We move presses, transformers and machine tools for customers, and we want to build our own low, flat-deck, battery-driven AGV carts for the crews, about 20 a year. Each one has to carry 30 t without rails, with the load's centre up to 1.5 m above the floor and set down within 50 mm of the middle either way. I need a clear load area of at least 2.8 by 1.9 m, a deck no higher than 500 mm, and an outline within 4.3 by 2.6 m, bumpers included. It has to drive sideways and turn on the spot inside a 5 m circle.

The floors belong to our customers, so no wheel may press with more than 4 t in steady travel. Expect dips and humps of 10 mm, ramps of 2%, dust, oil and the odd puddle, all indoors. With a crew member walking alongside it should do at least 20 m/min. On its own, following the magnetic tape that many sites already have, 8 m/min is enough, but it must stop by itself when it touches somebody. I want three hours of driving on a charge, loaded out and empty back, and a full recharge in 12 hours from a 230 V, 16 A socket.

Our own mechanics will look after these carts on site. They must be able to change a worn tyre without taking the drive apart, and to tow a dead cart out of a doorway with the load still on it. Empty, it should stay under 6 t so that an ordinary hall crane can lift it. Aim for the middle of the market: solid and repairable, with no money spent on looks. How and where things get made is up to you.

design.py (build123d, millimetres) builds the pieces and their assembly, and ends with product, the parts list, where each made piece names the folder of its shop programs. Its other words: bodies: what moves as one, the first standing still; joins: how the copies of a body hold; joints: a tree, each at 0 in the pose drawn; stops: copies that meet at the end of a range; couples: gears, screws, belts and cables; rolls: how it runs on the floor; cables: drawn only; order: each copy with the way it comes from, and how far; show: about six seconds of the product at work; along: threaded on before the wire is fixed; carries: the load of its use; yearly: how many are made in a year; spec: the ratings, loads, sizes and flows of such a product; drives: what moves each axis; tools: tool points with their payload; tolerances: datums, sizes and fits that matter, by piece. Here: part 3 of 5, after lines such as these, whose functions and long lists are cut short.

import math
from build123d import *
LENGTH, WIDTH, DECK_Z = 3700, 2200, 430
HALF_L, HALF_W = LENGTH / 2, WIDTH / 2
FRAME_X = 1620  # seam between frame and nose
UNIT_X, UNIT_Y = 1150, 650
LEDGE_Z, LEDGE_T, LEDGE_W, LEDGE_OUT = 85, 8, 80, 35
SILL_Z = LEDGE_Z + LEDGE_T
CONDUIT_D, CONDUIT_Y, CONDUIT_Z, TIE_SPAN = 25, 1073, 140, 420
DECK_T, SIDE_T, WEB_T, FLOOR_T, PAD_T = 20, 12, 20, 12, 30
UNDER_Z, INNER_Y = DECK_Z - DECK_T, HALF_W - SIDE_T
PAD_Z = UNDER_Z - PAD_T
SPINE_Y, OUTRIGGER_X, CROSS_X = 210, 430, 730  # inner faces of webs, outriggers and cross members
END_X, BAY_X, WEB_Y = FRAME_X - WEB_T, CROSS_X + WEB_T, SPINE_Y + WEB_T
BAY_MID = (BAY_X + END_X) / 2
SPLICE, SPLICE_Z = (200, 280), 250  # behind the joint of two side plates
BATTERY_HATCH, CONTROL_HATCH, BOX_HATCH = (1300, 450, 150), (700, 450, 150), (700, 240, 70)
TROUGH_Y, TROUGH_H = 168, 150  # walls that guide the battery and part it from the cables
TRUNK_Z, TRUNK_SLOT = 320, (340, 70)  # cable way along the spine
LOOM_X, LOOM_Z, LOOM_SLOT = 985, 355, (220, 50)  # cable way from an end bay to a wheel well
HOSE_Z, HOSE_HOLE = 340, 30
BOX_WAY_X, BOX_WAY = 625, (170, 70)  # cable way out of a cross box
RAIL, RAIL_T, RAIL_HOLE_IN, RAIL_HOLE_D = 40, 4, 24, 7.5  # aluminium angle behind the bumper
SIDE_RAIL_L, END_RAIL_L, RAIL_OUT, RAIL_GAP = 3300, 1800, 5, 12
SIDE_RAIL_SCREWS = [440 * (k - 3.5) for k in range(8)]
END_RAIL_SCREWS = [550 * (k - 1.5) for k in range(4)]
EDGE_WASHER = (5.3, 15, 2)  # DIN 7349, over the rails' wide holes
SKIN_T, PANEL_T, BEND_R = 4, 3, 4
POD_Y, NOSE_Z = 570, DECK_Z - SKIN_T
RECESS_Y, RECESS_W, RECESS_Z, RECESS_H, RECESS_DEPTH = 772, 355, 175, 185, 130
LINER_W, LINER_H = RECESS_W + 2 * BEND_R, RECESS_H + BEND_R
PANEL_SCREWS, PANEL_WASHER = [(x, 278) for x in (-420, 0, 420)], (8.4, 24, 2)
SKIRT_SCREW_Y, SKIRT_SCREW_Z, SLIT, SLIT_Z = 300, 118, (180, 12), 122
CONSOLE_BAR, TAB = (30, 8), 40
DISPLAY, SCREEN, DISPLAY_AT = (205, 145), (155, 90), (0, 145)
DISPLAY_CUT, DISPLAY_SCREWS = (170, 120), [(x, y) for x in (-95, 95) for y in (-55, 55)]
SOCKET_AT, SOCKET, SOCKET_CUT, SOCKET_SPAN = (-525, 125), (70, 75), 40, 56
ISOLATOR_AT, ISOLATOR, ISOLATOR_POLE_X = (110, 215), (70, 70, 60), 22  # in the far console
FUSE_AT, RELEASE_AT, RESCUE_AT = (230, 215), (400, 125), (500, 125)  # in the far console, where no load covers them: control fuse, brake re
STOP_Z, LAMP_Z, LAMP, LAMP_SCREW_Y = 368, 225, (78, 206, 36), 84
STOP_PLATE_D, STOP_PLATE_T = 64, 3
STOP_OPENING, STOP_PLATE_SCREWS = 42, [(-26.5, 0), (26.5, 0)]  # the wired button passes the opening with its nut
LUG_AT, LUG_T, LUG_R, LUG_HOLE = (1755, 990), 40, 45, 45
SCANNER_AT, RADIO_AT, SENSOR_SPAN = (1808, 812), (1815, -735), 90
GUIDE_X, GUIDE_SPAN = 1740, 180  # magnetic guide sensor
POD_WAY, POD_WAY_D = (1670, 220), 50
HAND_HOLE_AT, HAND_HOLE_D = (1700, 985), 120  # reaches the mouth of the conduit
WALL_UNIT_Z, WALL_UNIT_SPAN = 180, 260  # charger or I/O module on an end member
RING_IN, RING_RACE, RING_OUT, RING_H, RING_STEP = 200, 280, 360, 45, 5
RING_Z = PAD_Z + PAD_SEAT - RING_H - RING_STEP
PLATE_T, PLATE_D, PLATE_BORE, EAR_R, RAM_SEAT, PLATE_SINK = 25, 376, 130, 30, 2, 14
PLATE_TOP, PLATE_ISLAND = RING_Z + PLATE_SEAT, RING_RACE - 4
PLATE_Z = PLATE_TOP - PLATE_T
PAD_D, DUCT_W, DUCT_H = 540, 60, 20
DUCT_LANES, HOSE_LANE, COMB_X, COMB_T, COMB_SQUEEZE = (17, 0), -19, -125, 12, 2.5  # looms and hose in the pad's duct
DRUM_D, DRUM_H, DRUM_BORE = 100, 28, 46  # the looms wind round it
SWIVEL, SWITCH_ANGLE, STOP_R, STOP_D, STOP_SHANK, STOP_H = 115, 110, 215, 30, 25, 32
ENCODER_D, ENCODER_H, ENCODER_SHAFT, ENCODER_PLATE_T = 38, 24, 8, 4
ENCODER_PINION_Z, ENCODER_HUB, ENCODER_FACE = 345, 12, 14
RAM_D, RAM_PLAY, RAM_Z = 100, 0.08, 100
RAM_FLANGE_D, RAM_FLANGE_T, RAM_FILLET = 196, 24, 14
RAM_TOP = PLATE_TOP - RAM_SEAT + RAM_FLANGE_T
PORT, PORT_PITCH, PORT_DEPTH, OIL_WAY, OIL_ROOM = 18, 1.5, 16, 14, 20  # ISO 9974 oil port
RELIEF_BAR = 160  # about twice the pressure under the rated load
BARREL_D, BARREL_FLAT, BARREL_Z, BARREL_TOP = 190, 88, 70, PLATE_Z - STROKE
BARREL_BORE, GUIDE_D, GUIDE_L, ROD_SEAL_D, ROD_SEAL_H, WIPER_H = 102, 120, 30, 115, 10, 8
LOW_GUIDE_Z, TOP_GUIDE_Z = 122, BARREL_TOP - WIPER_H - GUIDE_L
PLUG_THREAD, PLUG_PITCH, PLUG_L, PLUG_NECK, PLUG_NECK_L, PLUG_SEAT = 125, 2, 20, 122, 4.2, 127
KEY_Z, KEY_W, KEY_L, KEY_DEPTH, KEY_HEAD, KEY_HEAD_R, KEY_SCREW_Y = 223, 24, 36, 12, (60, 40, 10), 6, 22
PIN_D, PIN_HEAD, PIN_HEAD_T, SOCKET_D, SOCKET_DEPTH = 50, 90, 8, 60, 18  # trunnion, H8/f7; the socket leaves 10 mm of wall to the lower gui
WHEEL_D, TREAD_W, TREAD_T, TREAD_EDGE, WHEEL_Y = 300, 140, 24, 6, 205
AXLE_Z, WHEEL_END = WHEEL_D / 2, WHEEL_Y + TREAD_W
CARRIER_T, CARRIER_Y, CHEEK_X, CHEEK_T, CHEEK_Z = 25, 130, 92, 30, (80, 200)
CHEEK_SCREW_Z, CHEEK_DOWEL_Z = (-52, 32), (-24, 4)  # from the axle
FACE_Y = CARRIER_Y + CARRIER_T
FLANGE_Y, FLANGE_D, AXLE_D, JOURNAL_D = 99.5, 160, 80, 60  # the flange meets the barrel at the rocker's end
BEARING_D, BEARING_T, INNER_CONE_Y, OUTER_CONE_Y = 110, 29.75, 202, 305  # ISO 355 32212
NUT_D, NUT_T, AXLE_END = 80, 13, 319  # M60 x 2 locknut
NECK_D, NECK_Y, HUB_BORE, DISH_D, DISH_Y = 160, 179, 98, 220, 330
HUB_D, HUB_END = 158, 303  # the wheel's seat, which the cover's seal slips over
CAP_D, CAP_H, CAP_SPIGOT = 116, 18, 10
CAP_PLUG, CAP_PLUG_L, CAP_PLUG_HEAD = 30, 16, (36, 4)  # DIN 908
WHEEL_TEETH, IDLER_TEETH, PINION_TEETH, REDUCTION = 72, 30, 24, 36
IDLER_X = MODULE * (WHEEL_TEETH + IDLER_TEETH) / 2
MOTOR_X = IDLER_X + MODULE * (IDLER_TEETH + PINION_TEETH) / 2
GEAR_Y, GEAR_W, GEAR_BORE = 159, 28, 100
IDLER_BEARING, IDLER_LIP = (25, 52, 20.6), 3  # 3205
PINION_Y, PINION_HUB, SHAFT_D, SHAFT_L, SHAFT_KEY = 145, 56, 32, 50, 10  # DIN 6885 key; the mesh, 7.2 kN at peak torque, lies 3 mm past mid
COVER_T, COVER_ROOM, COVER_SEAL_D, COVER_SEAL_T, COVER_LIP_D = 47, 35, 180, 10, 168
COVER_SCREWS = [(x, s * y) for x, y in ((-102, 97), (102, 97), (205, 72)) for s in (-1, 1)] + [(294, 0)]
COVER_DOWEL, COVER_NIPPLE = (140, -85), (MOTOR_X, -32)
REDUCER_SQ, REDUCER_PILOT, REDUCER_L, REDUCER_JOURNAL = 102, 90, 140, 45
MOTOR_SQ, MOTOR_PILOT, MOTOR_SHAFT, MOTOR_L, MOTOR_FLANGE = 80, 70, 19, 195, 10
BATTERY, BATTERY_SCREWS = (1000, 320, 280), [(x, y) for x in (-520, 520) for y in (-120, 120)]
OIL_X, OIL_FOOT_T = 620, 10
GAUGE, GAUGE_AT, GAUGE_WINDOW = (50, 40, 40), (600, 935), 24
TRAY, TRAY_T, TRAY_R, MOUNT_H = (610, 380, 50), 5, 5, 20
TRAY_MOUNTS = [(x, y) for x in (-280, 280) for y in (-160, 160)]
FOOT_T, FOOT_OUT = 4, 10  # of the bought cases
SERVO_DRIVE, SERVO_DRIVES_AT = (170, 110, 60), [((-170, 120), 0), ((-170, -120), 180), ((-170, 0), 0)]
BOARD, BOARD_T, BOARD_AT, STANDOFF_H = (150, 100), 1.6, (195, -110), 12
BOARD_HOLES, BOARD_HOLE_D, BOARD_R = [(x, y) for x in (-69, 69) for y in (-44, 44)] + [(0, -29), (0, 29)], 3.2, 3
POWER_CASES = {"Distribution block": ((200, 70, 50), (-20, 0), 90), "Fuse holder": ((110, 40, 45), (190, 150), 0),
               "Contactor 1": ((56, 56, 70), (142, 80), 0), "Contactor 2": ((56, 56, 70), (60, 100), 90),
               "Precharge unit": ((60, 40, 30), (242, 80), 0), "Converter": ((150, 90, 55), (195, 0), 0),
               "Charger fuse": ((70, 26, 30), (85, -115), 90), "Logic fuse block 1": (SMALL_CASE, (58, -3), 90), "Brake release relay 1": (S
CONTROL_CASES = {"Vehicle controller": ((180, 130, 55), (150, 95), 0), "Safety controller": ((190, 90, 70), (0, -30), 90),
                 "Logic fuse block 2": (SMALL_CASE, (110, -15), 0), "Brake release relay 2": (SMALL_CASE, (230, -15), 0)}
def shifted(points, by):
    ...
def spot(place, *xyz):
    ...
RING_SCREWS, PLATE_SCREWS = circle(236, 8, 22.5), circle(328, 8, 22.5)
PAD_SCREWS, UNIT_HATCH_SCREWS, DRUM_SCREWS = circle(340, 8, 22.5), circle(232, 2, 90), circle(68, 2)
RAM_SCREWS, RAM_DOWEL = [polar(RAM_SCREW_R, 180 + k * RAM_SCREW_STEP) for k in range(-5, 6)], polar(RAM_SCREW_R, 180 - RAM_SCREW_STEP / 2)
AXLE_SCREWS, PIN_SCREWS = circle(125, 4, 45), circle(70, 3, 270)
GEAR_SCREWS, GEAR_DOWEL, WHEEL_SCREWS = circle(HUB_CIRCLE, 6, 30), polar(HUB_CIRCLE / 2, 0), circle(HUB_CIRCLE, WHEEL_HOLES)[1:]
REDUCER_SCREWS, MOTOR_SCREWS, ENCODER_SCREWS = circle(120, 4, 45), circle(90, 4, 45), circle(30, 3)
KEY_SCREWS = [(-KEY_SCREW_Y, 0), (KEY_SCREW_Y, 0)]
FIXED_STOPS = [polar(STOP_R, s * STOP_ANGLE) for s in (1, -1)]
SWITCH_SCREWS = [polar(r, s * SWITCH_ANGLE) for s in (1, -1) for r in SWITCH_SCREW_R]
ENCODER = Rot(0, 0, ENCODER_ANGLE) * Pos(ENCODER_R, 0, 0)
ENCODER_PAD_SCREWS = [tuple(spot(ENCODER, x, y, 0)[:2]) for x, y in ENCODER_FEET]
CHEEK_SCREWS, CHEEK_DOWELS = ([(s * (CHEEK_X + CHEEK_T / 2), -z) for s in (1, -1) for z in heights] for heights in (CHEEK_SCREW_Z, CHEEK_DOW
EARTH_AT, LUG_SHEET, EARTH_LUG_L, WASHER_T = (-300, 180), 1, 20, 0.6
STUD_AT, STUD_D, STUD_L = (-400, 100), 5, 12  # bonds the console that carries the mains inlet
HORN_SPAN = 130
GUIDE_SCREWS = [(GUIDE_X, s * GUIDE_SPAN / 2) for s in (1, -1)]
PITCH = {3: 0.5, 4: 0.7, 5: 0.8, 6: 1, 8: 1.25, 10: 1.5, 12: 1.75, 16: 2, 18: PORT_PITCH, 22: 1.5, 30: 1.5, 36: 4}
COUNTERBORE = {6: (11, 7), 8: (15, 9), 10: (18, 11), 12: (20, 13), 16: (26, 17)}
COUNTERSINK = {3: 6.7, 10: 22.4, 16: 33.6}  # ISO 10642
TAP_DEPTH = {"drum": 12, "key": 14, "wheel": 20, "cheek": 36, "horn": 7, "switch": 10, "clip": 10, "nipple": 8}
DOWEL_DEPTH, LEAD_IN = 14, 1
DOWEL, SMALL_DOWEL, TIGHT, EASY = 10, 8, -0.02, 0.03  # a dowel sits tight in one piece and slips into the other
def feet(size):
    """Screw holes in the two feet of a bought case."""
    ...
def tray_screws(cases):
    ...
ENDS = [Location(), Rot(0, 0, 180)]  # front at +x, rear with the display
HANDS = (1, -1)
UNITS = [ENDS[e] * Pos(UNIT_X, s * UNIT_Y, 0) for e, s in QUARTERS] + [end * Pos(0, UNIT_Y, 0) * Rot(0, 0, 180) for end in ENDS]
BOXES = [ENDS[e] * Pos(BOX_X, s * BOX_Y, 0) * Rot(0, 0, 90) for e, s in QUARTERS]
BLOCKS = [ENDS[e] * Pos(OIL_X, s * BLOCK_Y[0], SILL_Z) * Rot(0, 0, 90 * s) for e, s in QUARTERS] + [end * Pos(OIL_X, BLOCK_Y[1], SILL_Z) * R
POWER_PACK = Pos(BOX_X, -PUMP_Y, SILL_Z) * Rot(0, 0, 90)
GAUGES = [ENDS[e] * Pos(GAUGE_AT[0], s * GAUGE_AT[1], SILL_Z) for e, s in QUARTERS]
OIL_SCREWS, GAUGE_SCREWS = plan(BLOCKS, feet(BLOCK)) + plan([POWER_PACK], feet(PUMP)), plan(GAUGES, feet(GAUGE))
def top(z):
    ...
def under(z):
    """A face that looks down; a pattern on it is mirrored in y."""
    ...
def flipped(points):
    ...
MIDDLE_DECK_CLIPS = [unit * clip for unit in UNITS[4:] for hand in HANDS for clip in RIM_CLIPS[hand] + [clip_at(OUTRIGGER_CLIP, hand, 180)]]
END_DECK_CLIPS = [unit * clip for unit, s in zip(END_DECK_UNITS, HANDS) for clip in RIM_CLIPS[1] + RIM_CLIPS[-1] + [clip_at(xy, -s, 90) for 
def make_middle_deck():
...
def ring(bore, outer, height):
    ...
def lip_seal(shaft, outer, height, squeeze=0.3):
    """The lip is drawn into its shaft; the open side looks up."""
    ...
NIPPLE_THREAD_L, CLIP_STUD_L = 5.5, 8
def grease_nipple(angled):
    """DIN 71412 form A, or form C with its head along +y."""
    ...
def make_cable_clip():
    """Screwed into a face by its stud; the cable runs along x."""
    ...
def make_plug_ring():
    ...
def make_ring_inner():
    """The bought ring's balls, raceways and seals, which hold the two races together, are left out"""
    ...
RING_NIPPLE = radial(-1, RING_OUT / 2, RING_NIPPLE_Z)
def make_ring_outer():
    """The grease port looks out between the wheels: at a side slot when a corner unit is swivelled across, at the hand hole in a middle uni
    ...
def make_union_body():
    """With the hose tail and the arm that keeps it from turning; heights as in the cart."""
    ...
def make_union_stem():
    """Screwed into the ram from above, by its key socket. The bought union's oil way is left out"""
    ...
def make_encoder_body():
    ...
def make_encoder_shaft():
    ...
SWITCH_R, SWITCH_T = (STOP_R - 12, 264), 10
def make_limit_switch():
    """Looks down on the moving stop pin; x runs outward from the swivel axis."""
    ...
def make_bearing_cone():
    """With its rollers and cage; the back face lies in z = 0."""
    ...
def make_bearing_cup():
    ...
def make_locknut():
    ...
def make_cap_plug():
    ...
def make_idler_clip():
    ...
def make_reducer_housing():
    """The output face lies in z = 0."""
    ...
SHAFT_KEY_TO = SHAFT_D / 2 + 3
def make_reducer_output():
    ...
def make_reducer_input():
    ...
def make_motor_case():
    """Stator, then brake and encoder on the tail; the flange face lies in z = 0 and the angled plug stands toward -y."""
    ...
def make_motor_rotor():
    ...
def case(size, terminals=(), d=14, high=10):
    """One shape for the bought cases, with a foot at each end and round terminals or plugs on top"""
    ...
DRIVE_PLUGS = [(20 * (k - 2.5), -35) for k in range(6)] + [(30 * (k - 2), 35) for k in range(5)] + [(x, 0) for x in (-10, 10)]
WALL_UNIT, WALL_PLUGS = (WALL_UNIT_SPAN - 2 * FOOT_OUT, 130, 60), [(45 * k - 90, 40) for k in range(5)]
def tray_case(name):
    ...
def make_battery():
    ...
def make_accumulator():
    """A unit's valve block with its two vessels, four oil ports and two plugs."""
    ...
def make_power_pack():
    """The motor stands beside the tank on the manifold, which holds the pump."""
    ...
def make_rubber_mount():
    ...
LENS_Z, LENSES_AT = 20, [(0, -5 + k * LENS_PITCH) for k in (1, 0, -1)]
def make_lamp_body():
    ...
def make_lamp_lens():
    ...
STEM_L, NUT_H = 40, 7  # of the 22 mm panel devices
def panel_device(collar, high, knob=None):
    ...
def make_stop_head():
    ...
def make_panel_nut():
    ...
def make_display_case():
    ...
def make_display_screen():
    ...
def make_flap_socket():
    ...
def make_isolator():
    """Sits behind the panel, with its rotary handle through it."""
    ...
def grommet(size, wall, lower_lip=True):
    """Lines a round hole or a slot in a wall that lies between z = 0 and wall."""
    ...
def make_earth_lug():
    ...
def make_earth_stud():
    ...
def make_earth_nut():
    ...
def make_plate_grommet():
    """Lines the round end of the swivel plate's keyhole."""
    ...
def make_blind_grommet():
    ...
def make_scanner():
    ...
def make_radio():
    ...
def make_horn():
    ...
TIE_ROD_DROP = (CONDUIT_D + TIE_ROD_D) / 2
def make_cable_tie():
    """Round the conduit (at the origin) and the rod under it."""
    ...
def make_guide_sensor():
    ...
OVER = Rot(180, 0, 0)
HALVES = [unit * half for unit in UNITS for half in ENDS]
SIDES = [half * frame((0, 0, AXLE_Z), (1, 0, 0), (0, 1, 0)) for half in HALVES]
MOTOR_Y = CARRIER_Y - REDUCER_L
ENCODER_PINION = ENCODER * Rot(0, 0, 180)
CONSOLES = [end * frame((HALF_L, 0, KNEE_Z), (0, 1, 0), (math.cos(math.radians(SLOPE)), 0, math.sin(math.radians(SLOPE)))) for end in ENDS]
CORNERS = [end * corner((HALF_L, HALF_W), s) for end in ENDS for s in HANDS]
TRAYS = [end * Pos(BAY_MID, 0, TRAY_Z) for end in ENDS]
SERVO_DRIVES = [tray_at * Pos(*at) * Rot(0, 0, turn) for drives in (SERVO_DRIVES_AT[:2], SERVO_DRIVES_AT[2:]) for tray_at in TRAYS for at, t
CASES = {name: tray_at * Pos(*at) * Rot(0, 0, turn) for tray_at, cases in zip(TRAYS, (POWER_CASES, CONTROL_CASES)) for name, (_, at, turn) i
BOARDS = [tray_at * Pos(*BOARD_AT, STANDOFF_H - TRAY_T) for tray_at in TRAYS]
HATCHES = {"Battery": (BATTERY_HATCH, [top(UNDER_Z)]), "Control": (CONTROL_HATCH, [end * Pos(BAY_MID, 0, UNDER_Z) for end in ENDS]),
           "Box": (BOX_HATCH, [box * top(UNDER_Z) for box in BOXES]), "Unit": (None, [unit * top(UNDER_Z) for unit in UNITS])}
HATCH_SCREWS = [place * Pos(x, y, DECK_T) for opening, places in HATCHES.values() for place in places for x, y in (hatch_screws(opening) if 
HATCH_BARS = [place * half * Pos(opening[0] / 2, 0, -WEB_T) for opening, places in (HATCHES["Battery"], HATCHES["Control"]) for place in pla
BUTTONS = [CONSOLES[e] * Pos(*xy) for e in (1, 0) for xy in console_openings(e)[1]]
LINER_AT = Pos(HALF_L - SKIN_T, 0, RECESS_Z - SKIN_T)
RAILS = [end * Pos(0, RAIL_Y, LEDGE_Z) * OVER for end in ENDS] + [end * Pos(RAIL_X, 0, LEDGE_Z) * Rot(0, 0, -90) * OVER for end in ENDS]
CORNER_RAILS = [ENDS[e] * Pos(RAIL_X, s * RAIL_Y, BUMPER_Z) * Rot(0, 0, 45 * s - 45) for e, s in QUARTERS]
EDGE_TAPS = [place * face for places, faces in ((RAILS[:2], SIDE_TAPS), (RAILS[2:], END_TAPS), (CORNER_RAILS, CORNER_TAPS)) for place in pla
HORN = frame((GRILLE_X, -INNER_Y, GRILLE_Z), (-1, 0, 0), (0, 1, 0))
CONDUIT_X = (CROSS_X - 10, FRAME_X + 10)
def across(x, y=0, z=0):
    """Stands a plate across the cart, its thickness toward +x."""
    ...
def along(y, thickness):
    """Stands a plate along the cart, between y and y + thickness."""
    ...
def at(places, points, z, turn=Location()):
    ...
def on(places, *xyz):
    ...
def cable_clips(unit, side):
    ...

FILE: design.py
DECK_CLIPS = [clip * under(UNDER_Z) for clip in MIDDLE_DECK_CLIPS + [deck * clip for deck in on(ENDS, BAY_MID, 0, 0) for clip in END_DECK_CLIPS]]
SIDE_PLATES = [end * place for end in ENDS for place in (along(-HALF_W, SIDE_T), along(INNER_Y, SIDE_T))]
END_WEBS = [end * along(y, WEB_T) for end in ENDS for y in (SPINE_Y, -WEB_Y)]
WALL_UNITS = [end * across(FRAME_X, 0, WALL_UNIT_Z) for end in ENDS]
EARTHS = [across(FRAME_X, *EARTH_AT), CONSOLES[0] * Pos(*STUD_AT, -PANEL_T) * OVER]
KEYS = [half * radial(1, BARREL_FLAT, KEY_Z) for half in HALVES]
MEMBERS = [end * across(x) for x in (CROSS_X, END_X) for end in ENDS]
MIDDLE_WEBS = [end * along(SPINE_Y, WEB_T) for end in ENDS]
OUTRIGGERS = [end * across(x) for end in ENDS for x in (OUTRIGGER_X, -OUTRIGGER_X - WEB_T)]
POD_WALLS = [end * along(y, SKIN_T) for end in ENDS for y in (POD_Y, -POD_Y - SKIN_T)]
HOODS = at(ENDS, [(HALF_L - SKIN_T, s * RECESS_Y) for s in HANDS], RECESS_Z + LINER_H + SKIN_T)
GROMMETS = {"Loom grommet": on(END_WEBS, LOOM_X, LOOM_Z, 0) + on(OUTRIGGERS[::2], UNIT_Y, LOOM_Z, 0), "Trunk grommet": on(MEMBERS, 0, TRUNK_Z, 0),
            "Box grommet": at(MIDDLE_WEBS, [(s * BOX_WAY_X, TRUNK_Z) for s in HANDS], 0), "Hose grommet": at(MEMBERS[:2], HOSE_WAYS, 0),
            "Pod grommet": on(POD_WALLS, *POD_WAY, 0), "Hood grommet": [hood * across(-RECESS_DEPTH, 0, HOOD_WAY_Z - HOOD_H) for hood in HOODS]}
CHEEKS = [half * radial(1, CHEEK_X, AXLE_Z) for half in HALVES]

if __name__ == "__main__":
    screw = {(m, length): cap_screw(m, length) for m, length in (
        (3, 8), (4, 8), (4, 10), (4, 16), (4, 20), (5, 10), (5, 12), (5, 20), (5, 25), (6, 10), (6, 12), (6, 30), (8, 20), (8, 30), (8, 55), (10, 16), (10, 20), (10, 25), (10, 45), (12, 30), (16, 35), (16, 40), (16, 50))}
    lens, flap_socket, contactor, wall_unit = make_lamp_lens(), make_flap_socket(), tray_case("Contactor 1"), case(WALL_UNIT, WALL_PLUGS)
    stop_pin, cable_tie, long_dowel, nipple = make_stop_pin(), make_cable_tie(), dowel(DOWEL, 2 * DOWEL_DEPTH), grease_nipple(False)

    def each(piece, places):
        return [place * piece for place in places]

    assembly = Compound(children=[
        Pos(0, 0, LEDGE_Z + LEDGE_T - FLOOR_T) * make_middle_floor(),  # Middle floor-1
        *each(make_end_floor(), on(ENDS, BAY_MID, 0, SILL_Z - FLOOR_T)),  # End floor
        *each(make_trough_wall(), [end * along(TROUGH_Y, LEDGE_T) for end in ENDS]),  # Trough wall
        *each(make_middle_web(), MIDDLE_WEBS),  # Middle web
        *each(make_end_web(), END_WEBS),  # End web
        *each(make_cross_member(), MEMBERS[:2]),  # Cross member
        *each(make_end_member(), MEMBERS[2:]),  # End member
        *each(make_outrigger(), OUTRIGGERS),  # Outrigger
        *each(make_ledge(), on(ENDS, 0, HALF_W + LEDGE_OUT - LEDGE_W / 2, LEDGE_Z)),  # Ledge
        *each(make_tie_rod(), [end * across(BAY_MID, s * CONDUIT_Y, CONDUIT_Z - TIE_ROD_DROP) for end in ENDS for s in HANDS]),  # Tie rod
        SIDE_PLATES[0] * make_grille_side_plate(),  # Grille side plate-1
        *each(make_side_plate(), SIDE_PLATES[1:]),  # Side plate
        *each(make_splice_plate(), [end * along(INNER_Y - SIDE_T, SIDE_T) * Pos(0, SPLICE_Z) for end in ENDS]),  # Splice plate
        Pos(0, 0, UNDER_Z) * make_middle_deck(),  # Middle deck-1
        *each(make_end_deck(), on(ENDS, BAY_MID, 0, UNDER_Z)),  # End deck
        *each(make_hatch_bar(), HATCH_BARS),  # Hatch bar
        *each(make_box_frame(), on(BOXES, 0, 0, UNDER_Z - WEB_T)),  # Box frame
        HATCHES["Battery"][1][0] * make_battery_hatch(),  # Battery hatch-1
        *each(make_control_hatch(), HATCHES["Control"][1]),  # Control hatch
        *each(make_box_hatch(), HATCHES["Box"][1]),  # Box hatch
        *each(make_unit_hatch(), HATCHES["Unit"][1]),  # Unit hatch
        *each(hatch_seal(BATTERY_HATCH), on(HATCHES["Battery"][1], 0, 0, DECK_T / 2)),  # Battery hatch seal
        *each(hatch_seal(CONTROL_HATCH), on(HATCHES["Control"][1], 0, 0, DECK_T / 2)),  # Control hatch seal
        *each(hatch_seal(BOX_HATCH), on(HATCHES["Box"][1], 0, 0, DECK_T / 2)),  # Box hatch seal
        *each(hatch_seal(), on(HATCHES["Unit"][1], 0, 0, DECK_T / 2)),  # Unit hatch seal
        *each(set_screw(10, 16), [place * top(DECK_T) for _, places in HATCHES.values() for place in places]),  # Hatch plug, thread sealant
        *each(countersunk_screw(10, 35), HATCH_SCREWS),  # Hatch screw
        *each(make_nose_floor(), on(ENDS, 0, 0, LEDGE_Z)),  # Nose floor
        *each(make_nose_top(), on(ENDS, 0, 0, NOSE_Z)),  # Nose top
        *each(make_left_corner(), on(ENDS, HALF_L, HALF_W, 0)),  # Left corner
        *each(make_right_corner(), on(ENDS, HALF_L, -HALF_W, 0)),  # Right corner
        *each(make_pod_wall(), POD_WALLS),  # Pod wall
        *each(make_scanner_liner(), [end * Pos(0, RECESS_Y, 0) * LINER_AT for end in ENDS]),  # Scanner liner
        *each(make_radio_liner(), [end * Pos(0, -RECESS_Y, 0) * LINER_AT for end in ENDS]),  # Radio liner
        *each(make_recess_hood(), HOODS),  # Recess hood
        *each(make_lifting_lug(), at(ENDS, [LUG_AT, *flipped([LUG_AT])], NOSE_Z - LUG_T)),  # Lifting lug
        *each(make_console_bar(), on(CONSOLES, 0, PANEL_SCREWS[0][1], -PANEL_T - CONSOLE_BAR[1])),  # Console bar
        *each(make_console_tab(), [end * across(HALF_L - PANEL_T - LEDGE_T, s * SKIRT_SCREW_Y, SILL_Z) for end in ENDS for s in HANDS]),  # Console tab
        CONSOLES[0] * make_supply_console(),  # Supply console-1
        CONSOLES[1] * make_display_console(),  # Display console-1
        *each(ring(*PANEL_WASHER), at(CONSOLES, PANEL_SCREWS, 0)),  # Console washer
        *each(make_console_screw(), [place for c in CONSOLES for place in at([c], PANEL_SCREWS, PANEL_WASHER[2]) + at([c * SKIRT], SKIRT_SCREWS, 0)]),  # Console screw, thread lock
        *each(make_side_rail(), RAILS[:2]),  # Side rail
        *each(make_end_rail(), RAILS[2:]),  # End rail
        *each(make_corner_rail(), CORNER_RAILS),  # Corner rail
        *each(screw[6, 10], at(RAILS[:2], [(x, RAIL_HOLE_IN) for x in SIDE_RAIL_SCREWS], RAIL_T) + at(RAILS[2:], [(x, RAIL_HOLE_IN) for x in END_RAIL_SCREWS], RAIL_T)),  # Rail screw, thread lock
        *each(safety_edge(SIDE_RAIL_L), RAILS[:2]),  # Safety edge
        *each(edge_carrier(SIDE_RAIL_L, SIDE_TAPS), RAILS[:2]),  # Safety edge carrier
        *each(safety_edge(END_RAIL_L), RAILS[2:]),  # End safety edge
        *each(edge_carrier(END_RAIL_L, END_TAPS), RAILS[2:]),  # End safety edge carrier
        *each(make_corner_safety_edge(), CORNER_RAILS),  # Corner safety edge
        *each(make_corner_edge_carrier(), CORNER_RAILS),  # Corner safety edge carrier
        *each(ring(*EDGE_WASHER), on(EDGE_TAPS, 0, 0, RAIL_T)),  # Edge washer
        *each(screw[5, 12], on(EDGE_TAPS, 0, 0, RAIL_T + EDGE_WASHER[2])),  # Edge screw, thread lock

        *each(make_wheel_pad(), on(UNITS, 0, 0, PAD_Z)),  # Wheel pad
        *each(countersunk_screw(16, 45), at(UNITS, PAD_SCREWS, DECK_Z)),  # Pad screw, thread lock
        *each(make_duct_comb(), [unit * across(COMB_X, 0, UNDER_Z - DUCT_H) for unit in UNITS]),  # Duct comb
        *each(make_ring_inner(), on(UNITS, 0, 0, RING_Z)),  # Slewing ring inner race
        *each(make_ring_outer(), on(UNITS, 0, 0, RING_Z)),  # Slewing ring outer race
        *each(nipple, [unit * top(RING_Z) * RING_NIPPLE for unit in UNITS]),  # Ring nipple
        *each(screw[16, 50], at(UNITS, RING_SCREWS, RING_Z + RING_STEP + COUNTERBORE[16][1], OVER)),  # Ring screw
        *each(make_swivel_plate(), on(UNITS, 0, 0, PLATE_Z)),  # Swivel plate
        *each(screw[16, 35], at(UNITS, PLATE_SCREWS, PLATE_Z + PLATE_SINK, OVER)),  # Plate screw, thread lock
        *each(make_plate_grommet(), on(UNITS, 0, 0, PLATE_Z)),  # Plate grommet
        *each(make_loom_drum(), on(UNITS, 0, 0, RAM_TOP)),  # Loom drum
        *each(screw[6, 30], at(UNITS, DRUM_SCREWS, RAM_TOP + DRUM_H - COUNTERBORE[6][1])),  # Drum screw, thread lock
        *each(stop_pin, on(UNITS, STOP_R, 0, PLATE_TOP) + at(UNITS, FIXED_STOPS, PAD_Z, OVER)),  # Stop pin
        *each(make_encoder_plate(), [unit * ENCODER * top(PAD_Z - ENCODER_PLATE_T) for unit in UNITS]),  # Encoder plate
        *each(make_encoder_body(), [unit * ENCODER * top(PAD_Z) for unit in UNITS]),  # Swivel encoder
        *each(make_encoder_shaft(), [unit * ENCODER_PINION * top(PAD_Z) for unit in UNITS]),  # Swivel encoder shaft
        *each(make_encoder_pinion(), [unit * ENCODER_PINION * top(ENCODER_PINION_Z) for unit in UNITS]),  # Encoder pinion
        *each(set_screw(4, 10), [unit * ENCODER_PINION * radial(1, ENCODER_SHAFT / 2 - 0.5 + 10, ENCODER_PINION_Z + ENCODER_HUB / 2) for unit in UNITS]),  # Encoder set screw

        *each(screw[3, 8], at([unit * ENCODER for unit in UNITS], ENCODER_SCREWS, PAD_Z - ENCODER_PLATE_T, OVER)),  # Encoder screw
        *each(screw[6, 12], at(UNITS, ENCODER_PAD_SCREWS, PAD_Z - ENCODER_PLATE_T, OVER)),  # Encoder plate screw
        *each(make_limit_switch(), [unit * Rot(0, 0, s * SWITCH_ANGLE) * top(PAD_Z) for unit in UNITS for s in HANDS]),  # Limit switch
        *each(screw[4, 16], at(UNITS, SWITCH_SCREWS, PAD_Z - SWITCH_T, OVER)),  # Switch screw
        *each(make_union_body(), UNITS),  # Rotary union
        *each(make_union_stem(), UNITS),  # Rotary union stem
        *each(make_cable_clip(), [place for unit, side in zip(UNITS, SIDES[::2]) for place in cable_clips(unit, side)] + DECK_CLIPS),  # Cable clip

        *each(make_ram(), on(UNITS, 0, 0, RAM_Z)),  # Ram
        *each(long_dowel, at(UNITS, [RAM_DOWEL], RAM_TOP - RAM_FLANGE_T - DOWEL_DEPTH)),  # Ram dowel
        *each(screw[12, 30], at(UNITS, RAM_SCREWS, PLATE_Z + COUNTERBORE[12][1], OVER)),  # Ram screw
        *each(make_barrel(), on(UNITS, 0, 0, BARREL_Z)),  # Barrel
        *each(make_guide_bush(), [unit * top(z) for unit in UNITS for z in (LOW_GUIDE_Z, TOP_GUIDE_Z)]),  # Guide bush
        *each(lip_seal(RAM_D, ROD_SEAL_D, ROD_SEAL_H - 1, 0.7), [unit * under(BACKUP_Z) for unit in UNITS]),  # Rod seal
        *each(make_backup_ring(), on(UNITS, 0, 0, BACKUP_Z)),  # Backup ring
        *each(lip_seal(RAM_D, GUIDE_D, WIPER_H, 0.7), on(UNITS, 0, 0, BARREL_TOP - WIPER_H)),  # Wiper
        *each(make_barrel_plug(), on(UNITS, 0, 0, BARREL_Z)),  # Barrel plug
        *each(make_plug_ring(), on(UNITS, 0, 0, BARREL_Z + PLUG_NECK_L / 2)),  # Plug O-ring
        *each(nipple, [unit * top(BARREL_Z) * BLEED for unit in UNITS]),  # Bleed valve
        *each(make_key(), KEYS),  # Ram key
        *each(screw[8, 20], at(KEYS, KEY_SCREWS, KEY_HEAD[2])),  # Key screw
        *each(nipple, on(KEYS, 0, 0, KEY_HEAD[2])),  # Key nipple
        *each(make_trunnion_bush(), on(CHEEKS, 0, 0, BARREL_FLAT - CHEEK_X)),  # Trunnion bush
        *each(make_trunnion_pin(), on(CHEEKS, 0, 0, CHEEK_T)),  # Trunnion pin
        *each(screw[8, 20], at(CHEEKS, PIN_SCREWS, CHEEK_T + PIN_HEAD_T)),  # Trunnion screw
        *each(grease_nipple(True), on(CHEEKS, 0, 0, CHEEK_T + PIN_HEAD_T)),  # Trunnion nipple

        *each(make_cheek(), CHEEKS),  # Carrier cheek
        *each(make_gear_side(), on(SIDES, 0, 0, CARRIER_Y)),  # Carrier side
        *each(long_dowel, [cheek * end * Pos(z, 0, -DOWEL_DEPTH) for cheek in CHEEKS for end in CHEEK_ENDS for z in CHEEK_DOWEL_Z]),  # Cheek dowel
        *each(screw[16, 40], at(SIDES, CHEEK_SCREWS, FACE_Y - COUNTERBORE[16][1])),  # Cheek screw, thread lock
        *each(make_stub_axle(), on(SIDES, 0, 0, FLANGE_Y)),  # Stub axle
        *each(screw[16, 35], at(SIDES, AXLE_SCREWS, FACE_Y - COUNTERBORE[16][1])),  # Axle screw, thread lock
        *each(make_wheel_hub(), on(SIDES, 0, 0, NECK_Y)),  # Wheel hub
        *each(make_wheel(), on(SIDES, 0, 0, WHEEL_Y)),  # Wheel
        *each(long_dowel, at(SIDES, [GEAR_DOWEL], HUB_END - DOWEL_DEPTH)),  # Wheel dowel
        *each(screw[10, 45], at(SIDES, WHEEL_SCREWS, DISH_Y)),  # Wheel screw, thread lock
        *each(make_tread(), on(SIDES, 0, 0, WHEEL_Y)),  # Tyre
        *each(make_bearing_cone(), [side * place for side in SIDES for place in (top(INNER_CONE_Y), under(OUTER_CONE_Y))]),  # Wheel bearing cone
        *each(make_bearing_cup(), [side * place for side in SIDES for place in (top(INNER_CONE_Y), under(OUTER_CONE_Y))]),  # Wheel bearing cup
        *each(lip_seal(AXLE_D, BEARING_D, 12), on(SIDES, 0, 0, NECK_Y + 1)),  # Hub seal
        *each(make_locknut(), on(SIDES, 0, 0, OUTER_CONE_Y)),  # Locknut
        *each(make_hub_cap(), on(SIDES, 0, 0, DISH_Y)),  # Hub cap
        *each(make_cap_plug(), on(SIDES, 0, 0, DISH_Y + CAP_H)),  # Grease plug

        *each(make_wheel_gear(), on(SIDES, 0, 0, GEAR_Y)),  # Wheel gear
        *each(screw[10, 25], at(SIDES, GEAR_SCREWS, GEAR_Y + COUNTERBORE[10][1], OVER)),  # Gear screw, thread lock
        *each(long_dowel, at(SIDES, [GEAR_DOWEL], NECK_Y + DOWEL_DEPTH, OVER)),  # Gear dowel
        *each(make_idler(), at(SIDES, [(IDLER_X, 0)], GEAR_Y, Rot(0, 0, 180 / IDLER_TEETH))),  # Idler
        *each(ring(IDLER_BEARING[0], 38, IDLER_BEARING[2]), on(SIDES, IDLER_X, 0, IDLER_SEAT_Y)),  # Idler bearing inner ring
        *each(ring(38.1, *IDLER_BEARING[1:]), on(SIDES, IDLER_X, 0, IDLER_SEAT_Y)),  # Idler bearing outer ring
        *each(make_idler_clip(), on(SIDES, IDLER_X, 0, GEAR_Y + CLIP_Z)),  # Idler circlip
        *each(make_idler_pin(), on(SIDES, IDLER_X, 0, FACE_Y)),  # Idler pin
        *each(make_idler_spacer(), on(SIDES, IDLER_X, 0, GEAR_Y + CLIP_Z)),  # Idler spacer
        *each(make_pinion(), on(SIDES, MOTOR_X, 0, PINION_Y)),  # Pinion
        *each(set_screw(6, 8), [side * Pos(MOTOR_X, 0, 0) * radial(1, SHAFT_KEY_TO + 8, PINION_Y + PINION_HUB_L / 2) for side in SIDES]),  # Pinion set screw, thread lock
        *each(make_gear_cover(), on(SIDES, 0, 0, FACE_Y)),  # Gear cover
        *each(lip_seal(NECK_D, COVER_SEAL_D, COVER_SEAL_T), [side * under(FACE_Y + COVER_ROOM + COVER_SEAL_T) for side in SIDES]),  # Cover seal
        *each(dowel(SMALL_DOWEL, 2 * DOWEL_DEPTH), at(SIDES, [COVER_DOWEL], FACE_Y - 16)),  # Cover dowel
        *each(screw[8, 55], at(SIDES, COVER_SCREWS, FACE_Y + COVER_T - COUNTERBORE[8][1])),  # Cover screw
        *each(nipple, at(SIDES, [COVER_NIPPLE], FACE_Y + COVER_T)),  # Cover nipple
        *each(make_reducer_housing(), on(SIDES, MOTOR_X, 0, CARRIER_Y)),  # Reducer housing
        *each(make_reducer_output(), on(SIDES, MOTOR_X, 0, CARRIER_Y)),  # Reducer output
        *each(make_reducer_input(), on(SIDES, MOTOR_X, 0, CARRIER_Y)),  # Reducer input
        *each(screw[8, 30], at(SIDES, shifted(REDUCER_SCREWS, (MOTOR_X, 0)), FACE_Y - COUNTERBORE[8][1])),  # Reducer screw
        *each(make_motor_case(), on(SIDES, MOTOR_X, 0, MOTOR_Y)),  # Wheel motor
        *each(make_motor_rotor(), on(SIDES, MOTOR_X, 0, MOTOR_Y)),  # Wheel motor rotor
        *each(screw[5, 20], at(SIDES, shifted(MOTOR_SCREWS, (MOTOR_X, 0)), MOTOR_Y - MOTOR_FLANGE, OVER)),  # Motor screw

        *each(make_accumulator(), BLOCKS),  # Accumulator
        POWER_PACK * make_power_pack(),  # Power pack-1
        *each(screw[10, 20], at(ENDS[:1], OIL_SCREWS, SILL_Z + OIL_FOOT_T)),  # Accumulator screw
        *each(case(GAUGE, [(0, 0)]), GAUGES),  # Height sensor
        *each(screw[5, 10], at(ENDS[:1], GAUGE_SCREWS, SILL_Z + FOOT_T)),  # Height sensor screw
        Pos(0, 0, SILL_Z) * make_battery(),  # Battery-1
        *each(screw[10, 16], at(ENDS[:1], BATTERY_SCREWS, SILL_Z + 6)),  # Battery screw, thread lock
        *each(make_rubber_mount(), at(TRAYS, TRAY_MOUNTS, -TRAY_T - MOUNT_H)),  # Rubber mount
        TRAYS[0] * top(-TRAY_T) * make_power_tray(),  # Power tray-1
        TRAYS[1] * top(-TRAY_T) * make_control_tray(),  # Control tray-1
        *each(screw[6, 12], at(TRAYS, TRAY_MOUNTS, 0)),  # Tray screw, thread lock
        *each(case(SERVO_DRIVE, DRIVE_PLUGS), SERVO_DRIVES),  # Servo drive
        CASES["Distribution block"] * tray_case("Distribution block"),  # Distribution block-1
        CASES["Fuse holder"] * tray_case("Fuse holder"),  # Fuse holder-1
        BUTTONS[4] * panel_device(30, 18),  # Control fuse-1
        CASES["Charger fuse"] * tray_case("Charger fuse"),  # Charger fuse-1
        *each(tray_case("Logic fuse block 1"), [CASES[f"Logic fuse block {n}"] for n in (1, 2)]),  # Logic fuse block
        *each(tray_case("Brake release relay 1"), [CASES[f"Brake release relay {n}"] for n in (1, 2)]),  # Brake release relay
        CONSOLES[0] * Pos(*ISOLATOR_AT, -PANEL_T) * make_isolator(),  # Isolator-1
        *each(screw[4, 8], at(CONSOLES[:1], shifted(SOCKET_SCREWS, ISOLATOR_AT), 0)),  # Isolator screw
        *each(contactor, [CASES["Contactor 1"], CASES["Contactor 2"]]),  # Contactor
        CASES["Precharge unit"] * tray_case("Precharge unit"),  # Precharge unit-1
        CASES["Converter"] * tray_case("Converter"),  # Converter-1
        CASES["Vehicle controller"] * tray_case("Vehicle controller"),  # Vehicle controller-1
        CASES["Safety controller"] * tray_case("Safety controller"),  # Safety controller-1
        *each(screw[5, 10], at(TRAYS[:1], tray_screws(POWER_CASES), FOOT_T) + at(TRAYS[1:], tray_screws(CONTROL_CASES), FOOT_T)),  # Case screw
        *each(ring(3, 4.2, STANDOFF_H), at(BOARDS, BOARD_HOLES, -STANDOFF_H)),  # Standoff
        *each(make_stop_board(), BOARDS),  # Stop board
        *each(screw[3, 8], at(BOARDS, BOARD_HOLES, BOARD_T)),  # Board screw
        WALL_UNITS[0] * wall_unit,  # Charger-1
        WALL_UNITS[1] * wall_unit,  # Remote module-1
        *each(screw[5, 10], at(WALL_UNITS, feet(WALL_UNIT), FOOT_T)),  # Wall screw
        *each(ring(CONDUIT_D - 3, CONDUIT_D, CONDUIT_X[1] - CONDUIT_X[0]), [end * across(CONDUIT_X[0], s * CONDUIT_Y, CONDUIT_Z) for end in ENDS for s in HANDS]),  # Conduit
        *each(grommet(LOOM_SLOT, WEB_T), GROMMETS["Loom grommet"]),  # Loom grommet
        *each(grommet(TRUNK_SLOT, WEB_T), GROMMETS["Trunk grommet"]),  # Trunk grommet
        *each(grommet(BOX_WAY, WEB_T), GROMMETS["Box grommet"]),  # Box grommet
        *each(grommet((HOSE_HOLE, HOSE_HOLE), WEB_T), GROMMETS["Hose grommet"]),  # Hose grommet
        *each(grommet((POD_WAY_D, POD_WAY_D), SKIN_T), GROMMETS["Pod grommet"]),  # Pod grommet
        *each(grommet(HOOD_WAY, SKIN_T), GROMMETS["Hood grommet"]),  # Hood grommet
        *each(make_blind_grommet(), at(ENDS, [HAND_HOLE_AT, *flipped([HAND_HOLE_AT])], LEDGE_Z)),  # Blind grommet
        *each(make_earth_lug(), EARTHS),  # Earth lug
        *each(ring(5.3, 10, WASHER_T), on(EARTHS, 0, 0, LUG_SHEET)),  # Earth lock washer
        EARTHS[0] * top(LUG_SHEET + WASHER_T) * screw[5, 10],  # Earth screw-1
        EARTHS[1] * top(-PANEL_T) * make_earth_stud(),  # Earth stud-1
        EARTHS[1] * top(LUG_SHEET + WASHER_T) * make_earth_nut(),  # Earth nut-1
        *each(cable_tie, [end * across(UNIT_X + k * TIE_SPAN / 2, s * CONDUIT_Y, CONDUIT_Z) for end in ENDS for s in HANDS for k in HANDS]),  # Cable tie

        *each(make_lamp_body(), on(CORNERS, 0, LAMP_Z, 0)),  # Signal lamp
        *each(lens, on(CORNERS, 0, LAMP_Z + LENSES_AT[0][1], 0)),  # Red lens
        *each(lens, on(CORNERS, 0, LAMP_Z + LENSES_AT[1][1], 0)),  # Amber lens
        *each(lens, on(CORNERS, 0, LAMP_Z + LENSES_AT[2][1], 0)),  # Green lens
        *each(screw[4, 20], at(CORNERS, shifted(LAMP_SCREWS, (0, LAMP_Z)), 15)),  # Lamp screw
        *each(make_stop_plate(), on(CORNERS, 0, STOP_Z, 0)),  # Stop plate
        *each(countersunk_screw(3, 8), at(CORNERS, shifted(STOP_PLATE_SCREWS, (0, STOP_Z)), STOP_PLATE_T)),  # Stop plate screw, thread lock
        *each(panel_device(36, 4), on(CORNERS, 0, STOP_Z, STOP_PLATE_T)),  # Emergency stop
        *each(make_stop_head(), on(CORNERS, 0, STOP_Z, STOP_PLATE_T)),  # Emergency stop head
        *each(panel_device(30, 12, (8, 26, 16)), BUTTONS[:3:2]),  # Selector switch
        BUTTONS[3] * panel_device(30, 12, (8, 26, 16)),  # Brake release switch-1
        BUTTONS[1] * panel_device(30, 14),  # Reset button-1
        *each(make_panel_nut(), on(CORNERS, 0, STOP_Z, 0) + on(BUTTONS, 0, 0, -PANEL_T)),  # Panel nut
        CONSOLES[1] * Pos(*DISPLAY_AT) * make_display_case(),  # Display-1
        CONSOLES[1] * Pos(*DISPLAY_AT) * make_display_screen(),  # Display screen-1
        CONSOLES[0] * Pos(*SOCKET_AT) * flap_socket,  # Mains inlet-1
        CONSOLES[1] * Pos(*SOCKET_AT) * flap_socket,  # Pendant socket-1
        CONSOLES[0] * Pos(*RESCUE_AT) * flap_socket,  # Rescue inlet-1
        *each(screw[4, 8], at(CONSOLES[:1], shifted(SOCKET_SCREWS, RESCUE_AT), -PANEL_T, OVER)),  # Rescue inlet screw
        *each(screw[4, 8], at(CONSOLES, shifted(SOCKET_SCREWS, SOCKET_AT), -PANEL_T, OVER) + at(CONSOLES[1:], shifted(DISPLAY_SCREWS, DISPLAY_AT), -PANEL_T, OVER)),  # Panel screw
        *each(make_scanner(), on(ENDS, *SCANNER_AT, RECESS_Z)),  # Obstacle scanner
        *each(make_radio(), on(ENDS, *RADIO_AT, RECESS_Z)),  # Radio
        *each(screw[4, 8], at(ENDS, [(x, y + s * SENSOR_SPAN / 2) for x, y in (SCANNER_AT, RADIO_AT) for s in HANDS], RECESS_Z + FOOT_T)),  # Sensor screw
        *each(make_guide_sensor(), on(ENDS, GUIDE_X, 0, LEDGE_Z)),  # Guide sensor
        *each(screw[5, 25], at(ENDS, GUIDE_SCREWS, LEDGE_Z - 18, OVER)),  # Guide screw
        HORN * make_horn(),  # Horn-1
        *each(screw[4, 10], at([HORN], [(s * HORN_SPAN / 2, 0) for s in HANDS], FOOT_T)),  # Horn screw
    ])


# ---- The product
YELLOW, BLACK, ZINC = "#f0c010 paint", "black paint", "zinc steel"
S355, S235, CRMO, BRONZE = "structural steel S355", "mild steel S235", "alloy steel 42CrMo4", "phosphor bronze"
UP, DOWN = [0, 0, 1], [0, 0, -1]


def made(material, finish, *names):
    return {name: {"folder": name.lower().replace(" ", "_"), "material": material, "finish": finish} for name in names}


def bought(what, finish, material, grams, *threads, **more):
    return {"bought": what, "finish": finish, "material": material, "grams": grams, **({"threads": list(threads)} if threads else {}), **more}


def thread(male, d, xy, z0, z1, pitch=None):
    return {"male": male, "d": d, "pitch": pitch or PITCH[d], "from": [*xy, z0], "to": [*xy, z1]}


def taps(d, points, z0, z1):
    return [thread(False, d, xy, z0, z1) for xy in points]


def taps_in(d, faces, depth):
    """A tapped hole at the origin of each face."""
    return [{"male": False, "d": d, "pitch": PITCH[d], "from": spot(face, 0, 0, 0), "to": spot(face, 0, 0, -depth)} for face in faces]


def standard(what, *names):
    return {name: {"bought": what} for name in names}


SLEWING_RING = "sealed four-point slewing ring bearing 200 x 360 x 50, outer teeth m3 z126"
MOTOR = "permanent-magnet servo motor 72 V 1.2 kW 3000 rpm 4 N m 20 A, with 24 V brake 4 N m and safe absolute encoder, one plug"
REDUCER = "planetary reducer size 100, 36:1, 230 N m rated, 460 N m peak, shaft 32x50 in tapered roller bearings for 9 kN radial at mid-shaft, flange tapped M8"
UNION, SAFETY_EDGE = "hydraulic rotary union M18x1.5 250 bar with burst valve", "pressure-sensitive safety edge 65x40, 24 V, on its aluminium carrier, with a plug at each end"
SIDE_EDGE, END_EDGE, CORNER_EDGE = (f"{SAFETY_EDGE}, {form}" for form in (f"{SIDE_RAIL_L + 2 * EDGE_OVER:g} mm long", f"{END_RAIL_L + 2 * EDGE_OVER:g} mm long", "bent as a corner"))
WHEEL_BEARING, DOUBLE_ROW = "tapered roller bearing 32212 60x110x29.75", "double-row ball bearing 3205-2RS 25x52x20.6"
SWIVEL_ENCODER, SIGNAL_LAMP = "multi-turn absolute encoder 38 mm, 24 V, CANopen", "wall-mount LED signal lamp 24 V 4 W, three tiers"
STOP_BUTTON, TOUCH_PANEL = "emergency stop button 22 mm, twist release, two NC contacts 24 V 3 A", "touch display 7 inch 24 V 6 W"
STEM, ORIGIN = thread(True, 22, (0, 0), 0, -STEM_L), (0, 0)

PIECES = {
    **made(S355, YELLOW, "Middle floor", "End floor", "Middle web", "End web", "Cross member", "End member", "Outrigger", "Grille side plate", "Side plate",
           "Middle deck", "End deck", "Splice plate", "Wheel pad", "Hatch bar", "Box frame", "Battery hatch", "Control hatch", "Box hatch", "Unit hatch", "Lifting lug"),
    **made(S235, YELLOW, "Ledge", "Tie rod", "Nose floor", "Nose top", "Left corner", "Right corner", "Pod wall", "Scanner liner", "Radio liner", "Recess hood",
           "Console bar", "Console tab", "Supply console", "Display console", "Trough wall", "Stop plate"),
    **made(S235, BLACK, "Corner rail"),
    **made("aluminium 6063-T6", "aluminium", "Side rail", "End rail"),
    **made(S355, BLACK, "Swivel plate", "Barrel plug", "Carrier cheek", "Carrier side", "Hub cap"),
    **made(CRMO, BLACK, "Barrel"),  # quenched and tempered
    **made("steel C45", BLACK, "Wheel"),
    **made("steel C45", "chrome", "Ram"),
    **made("steel C45", "blackened steel", "Stop pin", "Idler spacer", "Wheel hub"),
    **made(CRMO, "blackened steel", "Trunnion pin", "Stub axle", "Idler pin", "Ram key"),
    **made(CRMO, "steel", "Wheel gear", "Idler", "Pinion"),
    **made(BRONZE, "bronze", "Guide bush", "Backup ring", "Trunnion bush"),
    **made("aluminium 6061-T6", BLACK, "Gear cover"),
    **made("rubber PU", "#7a4a35 rubber", "Tyre"),  # cast polyurethane, 93 Shore A
    **made("aluminium 6061-T6", "aluminium", "Loom drum"),
    **made("acetal (POM)", "white plastic", "Encoder pinion"),
    **made("rubber NBR", "black rubber", "Duct comb"),
    **made(S235, ZINC, "Encoder plate", "Power tray", "Control tray"),
    **made("FR4", "green", "Stop board"),
    **standard("ISO4762 M16x50", "Ring screw"), **standard("ISO4762 M16x40", "Cheek screw, thread lock"), **standard("ISO4762 M16x35", "Plate screw, thread lock", "Axle screw, thread lock"),
    **standard("ISO4762 M12x30", "Ram screw"),  # class 12.9, drawn up to 58 kN each
    **standard("ISO4762 M10x45", "Wheel screw, thread lock"),  # class 12.9, drawn up with 83 N m; the faces that they clamp are free of paint and grease
    **standard("ISO4762 M10x20", "Accumulator screw"),
    **standard("ISO4762 M10x25", "Gear screw, thread lock"), **standard("ISO4762 M10x16", "Battery screw, thread lock"),
    **standard("ISO4762 M8x55", "Cover screw"), **standard("ISO4762 M8x20", "Key screw", "Trunnion screw"),
    **standard("ISO4762 M8x30", "Reducer screw"), **standard("ISO4762 M6x30", "Drum screw, thread lock"), **standard("ISO4762 M6x12", "Encoder plate screw", "Tray screw, thread lock"), **standard("ISO4762 M6x10", "Rail screw, thread lock"),
    **standard("ISO4762 M5x25", "Guide screw"), **standard("ISO4762 M5x20", "Motor screw"), **standard("ISO4762 M5x10", "Case screw", "Wall screw", "Earth screw", "Height sensor screw"),
    **standard("ISO4762 M4x20", "Lamp screw"), **standard("ISO4762 M4x16", "Switch screw"), **standard("ISO4762 M4x10", "Horn screw"), **standard("ISO4762 M4x8", "Panel screw", "Rescue inlet screw", "Isolator screw", "Sensor screw"),
    **standard("ISO4762 M3x8", "Encoder screw", "Board screw"),
    **standard("ISO10642 M10x35", "Hatch screw"), **standard("ISO10642 M3x8", "Stop plate screw, thread lock"), **standard("ISO7380 M8x12", "Console screw, thread lock"),
    **standard("ISO4026 M4x10", "Encoder set screw"), **standard("ISO4026 M6x8", "Pinion set screw, thread lock"), **standard("ISO4026 M10x16", "Hatch plug, thread sealant"),
    **standard("ISO2338 10x28", "Ram dowel", "Gear dowel", "Wheel dowel", "Cheek dowel"), **standard("ISO2338 8x28", "Cover dowel"),
    **standard("ISO4762 M5x12", "Edge screw, thread lock"), **standard("STUD M5x12", "Earth stud"), **standard("ISO4032 M5", "Earth nut"), **standard("STANDOFF M3x12", "Standoff"), **standard("ORING 122x3", "Plug O-ring"),
    "Slewing ring inner race": bought(SLEWING_RING, "blackened steel", "steel", 9600),
    "Slewing ring outer race": bought(SLEWING_RING, "steel", "steel", 15000, *taps(16, PLATE_SCREWS, 0, 32), *taps_in(8, [RING_NIPPLE], TAP_DEPTH["nipple"])),
    "Pad screw, thread lock": bought("countersunk socket screw DIN 7991 M16x45, 10.9", ZINC, "steel", 80, thread(True, 16, ORIGIN, 8 - COUNTERSINK[16] / 2, -45)),
    "Console washer": bought("large washer ISO 7093 M8", ZINC, "steel", 6),
    **{f"{name} hatch seal": bought(f"self-adhesive EPDM foam strip 6x12, {length} m long", "black rubber", "foam", round(11 * length))
       for name, length in (("Battery", 3.5), ("Control", 2.3), ("Box", 1.8), ("Unit", 0.8))},
    "Swivel encoder": bought(SWIVEL_ENCODER, "aluminium", "aluminium", 90, *taps(3, ENCODER_SCREWS, 0, 6)),
    "Swivel encoder shaft": bought(SWIVEL_ENCODER, "steel", "stainless steel", 20),
    "Limit switch": bought("flat inductive proximity switch 24 V, 5 mm range", "#e07818 plastic", "PBT", 40),
    "Rotary union": bought(UNION, ZINC, "steel", 450),
    "Rotary union stem": bought(UNION, "steel", "steel", 200, thread(True, PORT, ORIGIN, RAM_TOP, RAM_TOP - 12)),
    "Rod seal": bought("hydraulic rod seal 100x115x9, fabric-reinforced NBR, 250 bar", "black rubber", "rubber NBR", 20),
    "Wiper": bought("press-in wiper seal 100x120x8 NBR", "black rubber", "rubber NBR", 45),
    "Hub seal": bought("radial shaft seal 80x110x12 NBR", "black rubber", "rubber NBR", 90),
    "Cover seal": bought("radial shaft seal 160x180x10 NBR", "black rubber", "rubber NBR", 90),
    "Wheel bearing cone": bought(WHEEL_BEARING, "steel", "bearing steel 100Cr6", 760),
    "Wheel bearing cup": bought(WHEEL_BEARING, "steel", "bearing steel 100Cr6", 400),
    "Idler bearing inner ring": bought(DOUBLE_ROW, "steel", "bearing steel 100Cr6", 80),
    "Idler bearing outer ring": bought(DOUBLE_ROW, "steel", "bearing steel 100Cr6", 100),
    "Idler circlip": bought("circlip DIN 472 52x2", "blackened steel", "spring steel", 8, flexible=True),
    "Locknut": bought("self-locking bearing nut KMK 12, M60x2", "steel", "steel", 170, thread(False, JOURNAL_D, ORIGIN, NUT_T, 0, 2)),
    "Grease plug": bought("screw plug DIN 908 M30x1.5, set with thread sealant", ZINC, "steel", 95, thread(True, CAP_PLUG, ORIGIN, 0, -CAP_PLUG_L)),
    **dict.fromkeys(("Key nipple", "Cover nipple", "Ring nipple"), bought("grease nipple DIN 71412 A M8", ZINC, "steel", 4, thread(True, 8, ORIGIN, 0, -NIPPLE_THREAD_L))),
    "Bleed valve": bought("hydraulic bleed valve M8, 400 bar, set with thread sealant", ZINC, "steel", 6, thread(True, 8, ORIGIN, 0, -NIPPLE_THREAD_L)),
    "Trunnion nipple": bought("angled grease nipple DIN 71412 C M8", ZINC, "steel", 9, thread(True, 8, ORIGIN, 0, -NIPPLE_THREAD_L)),
    "Cable clip": bought("hinged cable clamp 12 mm on an M6 stud", "black plastic", "PA6", 8, thread(True, 6, ORIGIN, 0, -CLIP_STUD_L)),
    "Reducer housing": bought(REDUCER, "#c03020 paint", "steel", 5400, *taps(8, REDUCER_SCREWS, 0, -15), *taps(5, MOTOR_SCREWS, -REDUCER_L, 14 - REDUCER_L)),
    "Reducer output": bought(REDUCER, "steel", "steel", 1400),
    "Reducer input": bought(REDUCER, "steel", "steel", 500),
    "Wheel motor": bought(MOTOR, BLACK, "aluminium", 3300),
    "Wheel motor rotor": bought(MOTOR, "steel", "steel", 1300),
    "Accumulator": bought(f"suspension valve block with two piston accumulators 0.16 l 250 bar, precharged to 5 and 50 bar, levelling and link seat valves 24 V 16 W 40 l/min, pressure sensor and {RELIEF_BAR} bar relief valve", BLACK, "steel", 14000),
    "Power pack": bought("hydraulic power pack 72 V 0.8 kW, 2 l/min, 130 bar, with 5 l tank (4 l usable), filter, gauge, and starter and lowering valve on 24 V and CAN", BLACK, "aluminium", 14500),
    "Height sensor": bought("laser distance sensor 24 V 1 W, 30 to 200 mm", "black plastic", "PBT", 90),
    "Battery": bought("LiFePO4 battery pack 72 V 200 Ah with protection board, thermistors, its own 300 A fuse and contactor, touch-proof plugs and four lifting lugs", "#2e8b47 paint", "steel", 200000),
    "Rubber mount": bought("rubber mount 25x20 M6 male-female", "black rubber", "rubber NR", 30, thread(True, 6, ORIGIN, 0, -10), thread(False, 6, ORIGIN, MOUNT_H, MOUNT_H - 9)),
    "Servo drive": bought("two-axis servo drive 72 V, 2 x 25 A, 50 A peak, with a separate 24 V logic supply, two-channel safe torque off, safe brake outputs on a link plug, and safely limited speed", "dark grey paint", "aluminium", 1500),
    "Distribution block": bought("covered two-pole distribution block 250 A with six fuses 80 A and one 25 A, 125 V DC", "grey plastic", "PA6", 1200),
    "Fuse holder": bought("fuse holder with 250 A 125 V DC fuse", "black plastic", "PA6", 250),
    "Control fuse": bought("touch-proof panel fuse holder 22 mm with 16 A 125 V DC fuse", "black plastic", "PA6", 60, STEM),
    "Logic fuse block": bought("two-pole distribution block 24 V 30 A with four fuses 4 A and one 10 A", "grey plastic", "PA6", 120),
    "Brake release relay": bought("relay module 24 V with force-guided changeover contacts 6 A and suppressors for six brakes, and a mirror contact", "grey plastic", "PA6", 150),
    "Charger fuse": bought("fuse holder with 32 A 125 V DC fuse", "black plastic", "PA6", 60),
    "Isolator": bought("battery isolator switch 250 A 96 V DC", "#c0281e plastic", "PA6", 450, *taps(4, SOCKET_SCREWS, 0, -7)),
    **{name: bought(f"edge protection grommet strip for {wall} mm plate", "black rubber", "rubber NBR", grams) for name, wall, grams in (
        ("Loom grommet", WEB_T, 40), ("Trunk grommet", WEB_T, 60), ("Box grommet", WEB_T, 35), ("Hose grommet", WEB_T, 8), ("Plate grommet", PLATE_T, 25),
        ("Pod grommet", SKIN_T, 5), ("Hood grommet", SKIN_T, 7))},
    "Blind grommet": bought(f"membrane grommet for a {HAND_HOLE_D} mm hole", "black rubber", "rubber NBR", 35),
    "Edge washer": bought("heavy washer DIN 7349 5.3x15x2", ZINC, "steel", 2.4),
    "Earth lock washer": bought("toothed lock washer DIN 6798 A5.3", ZINC, "spring steel", 0.3),
    "Earth lug": bought("ring terminal M5 2.5 mm2, on bare metal", "steel", "copper", 2),
    "Contactor": bought("DC contactor 250 A, coil 24 V with suppressor, with mirror contact", "black plastic", "PA6", 450),
    "Precharge unit": bought("fused precharge controller with 47 ohm 50 W resistor and contactor coil output 24 V", "aluminium", "aluminium", 160),
    "Converter": bought("isolated DC-DC converter 72 V to 24 V 25 A, with enable input", "aluminium", "aluminium", 1300),
    "Vehicle controller": bought("AGV vehicle controller 24 V 15 W, CAN and Ethernet", "dark grey paint", "aluminium", 1300),
    "Safety controller": bought("safety controller 24 V 6 W, PL d, with test-pulsed inputs and outputs and CANopen Safety", "#e8c020 plastic", "PC", 500),
    "Charger": bought("on-board charger 230 V to 72 V 20 A, class II, CAN, with input fuse", "aluminium", "aluminium", 3000),

    "Remote module": bought("remote input and output module 24 V 3 W, CAN", "grey plastic", "PC", 900),
    "Conduit": bought("corrugated conduit 25 mm", "black plastic", "PA6", 90, flexible=True),
    "Cable tie": bought("cable tie 9 mm", "white plastic", "PA6", 4, flexible=True),
    "Safety edge": bought(SIDE_EDGE, "black rubber", "rubber EPDM", 3650),
    "Safety edge carrier": bought(SIDE_EDGE, "aluminium", "aluminium", 1400, *taps_in(5, SIDE_TAPS, EDGE_TAP_DEPTH)),
    "End safety edge": bought(END_EDGE, "black rubber", "rubber EPDM", 2000),
    "End safety edge carrier": bought(END_EDGE, "aluminium", "aluminium", 780, *taps_in(5, END_TAPS, EDGE_TAP_DEPTH)),
    "Corner safety edge": bought(CORNER_EDGE, "black rubber", "rubber EPDM", 420),
    "Corner safety edge carrier": bought(CORNER_EDGE, "aluminium", "aluminium", 140, *taps_in(5, CORNER_TAPS, EDGE_TAP_DEPTH)),
    "Signal lamp": bought(SIGNAL_LAMP, "white plastic", "ABS", 240),
    "Red lens": bought(SIGNAL_LAMP, "#5c3434 plastic", "PC", 12),
    "Amber lens": bought(SIGNAL_LAMP, "#8f5a34 plastic", "PC", 12),
    "Green lens": bought(SIGNAL_LAMP, "#31554a plastic", "PC", 12),
    "Emergency stop": bought(STOP_BUTTON, "#f0a818 plastic", "PA6", 45, STEM),
    "Emergency stop head": bought(STOP_BUTTON, "#b82820 plastic", "PA6", 15),
    "Selector switch": bought("key selector switch 22 mm 24 V", "black plastic", "PA6", 50, STEM),
    "Brake release switch": bought("spring-return key switch 22 mm 24 V 10 A", "black plastic", "PA6", 55, STEM),
    "Rescue inlet": bought("keyed inlet 24 V with flap and 10 A fuse, for an outside battery", "grey plastic", "PA6", 120, *taps(4, SOCKET_SCREWS, 0, 7)),
    "Reset button": bought("push button 22 mm 24 V", "black plastic", "PA6", 30, STEM),
    "Panel nut": bought("panel nut M22x1.5", "black plastic", "PA6", 4, thread(False, 22, ORIGIN, 0, -NUT_H)),
    "Display": bought(TOUCH_PANEL, "#96949c plastic", "ABS", 550, *taps(4, DISPLAY_SCREWS, 0, 7)),
    "Display screen": bought(TOUCH_PANEL, "#d0e0f0 plastic", "glass", 60),
    "Mains inlet": bought("mains inlet 230 V 16 A with flap", "grey plastic", "PA6", 120, *taps(4, SOCKET_SCREWS, 0, 7)),
    "Pendant socket": bought("socket 24 V for the wired pendant, with flap", "grey plastic", "PA6", 120, *taps(4, SOCKET_SCREWS, 0, 7)),
    "Obstacle scanner": bought("laser obstacle scanner 24 V 3 W", "black plastic", "PC", 250),
    "Radio": bought("radio receiver 24 V 2 W (remote control with two-channel stop and enabling contacts at the rear, wireless LAN at the front)", "white plastic", "ABS", 180),
    "Guide sensor": bought("magnetic guide sensor 24 V 1 W, 16 points", "black plastic", "ABS", 300),
    "Horn": bought("horn 24 V 0.3 A 85 dB", "black plastic", "ABS", 250),
}
PIECES["Barrel"]["threads"] = [thread(False, PLUG_THREAD, ORIGIN, PLUG_NECK_L, RELIEF_Z - BARREL_Z, PLUG_PITCH)]
PIECES["Barrel plug"]["threads"] = [thread(True, PLUG_THREAD, ORIGIN, PLUG_NECK_L, PLUG_L, PLUG_PITCH)]
PIECES["Stub axle"]["threads"] = [thread(True, JOURNAL_D, ORIGIN, THREAD_Y - FLANGE_Y, AXLE_END - FLANGE_Y, 2)]


def one(piece, i=0):
    return f"{piece}-{i + 1}"


def some(piece, i, count):
    """The copies of a piece that belong to the i-th unit, side or end, which has count of them."""
    return [one(piece, i * count + k) for k in range(count)]


def put(copies, source=None, travel=None):
    step = {"put": [copies] if isinstance(copies, str) else copies}
    return {**step, "from": source, "travel": travel} if source else step


def led(copies, *path):
    return {"put": [copies] if isinstance(copies, str) else copies, "path": list(path)}


def group(name, steps, source, travel):
    return [{"group": name, "steps": steps}, put("@" + name, source, travel)]


def back(direction):
    return [-v for v in direction]


def times(direction, length):
    return [length * v for v in direction]


BODIES, JOINS, JOINTS, STOPS, COUPLES, DRIVE_LIST, ORDER = {"frame": [one("Middle floor")]}, [], [], [], [], [], []


def join(kind, first, *others):
    JOINS.extend([first, other, kind] for other in others)
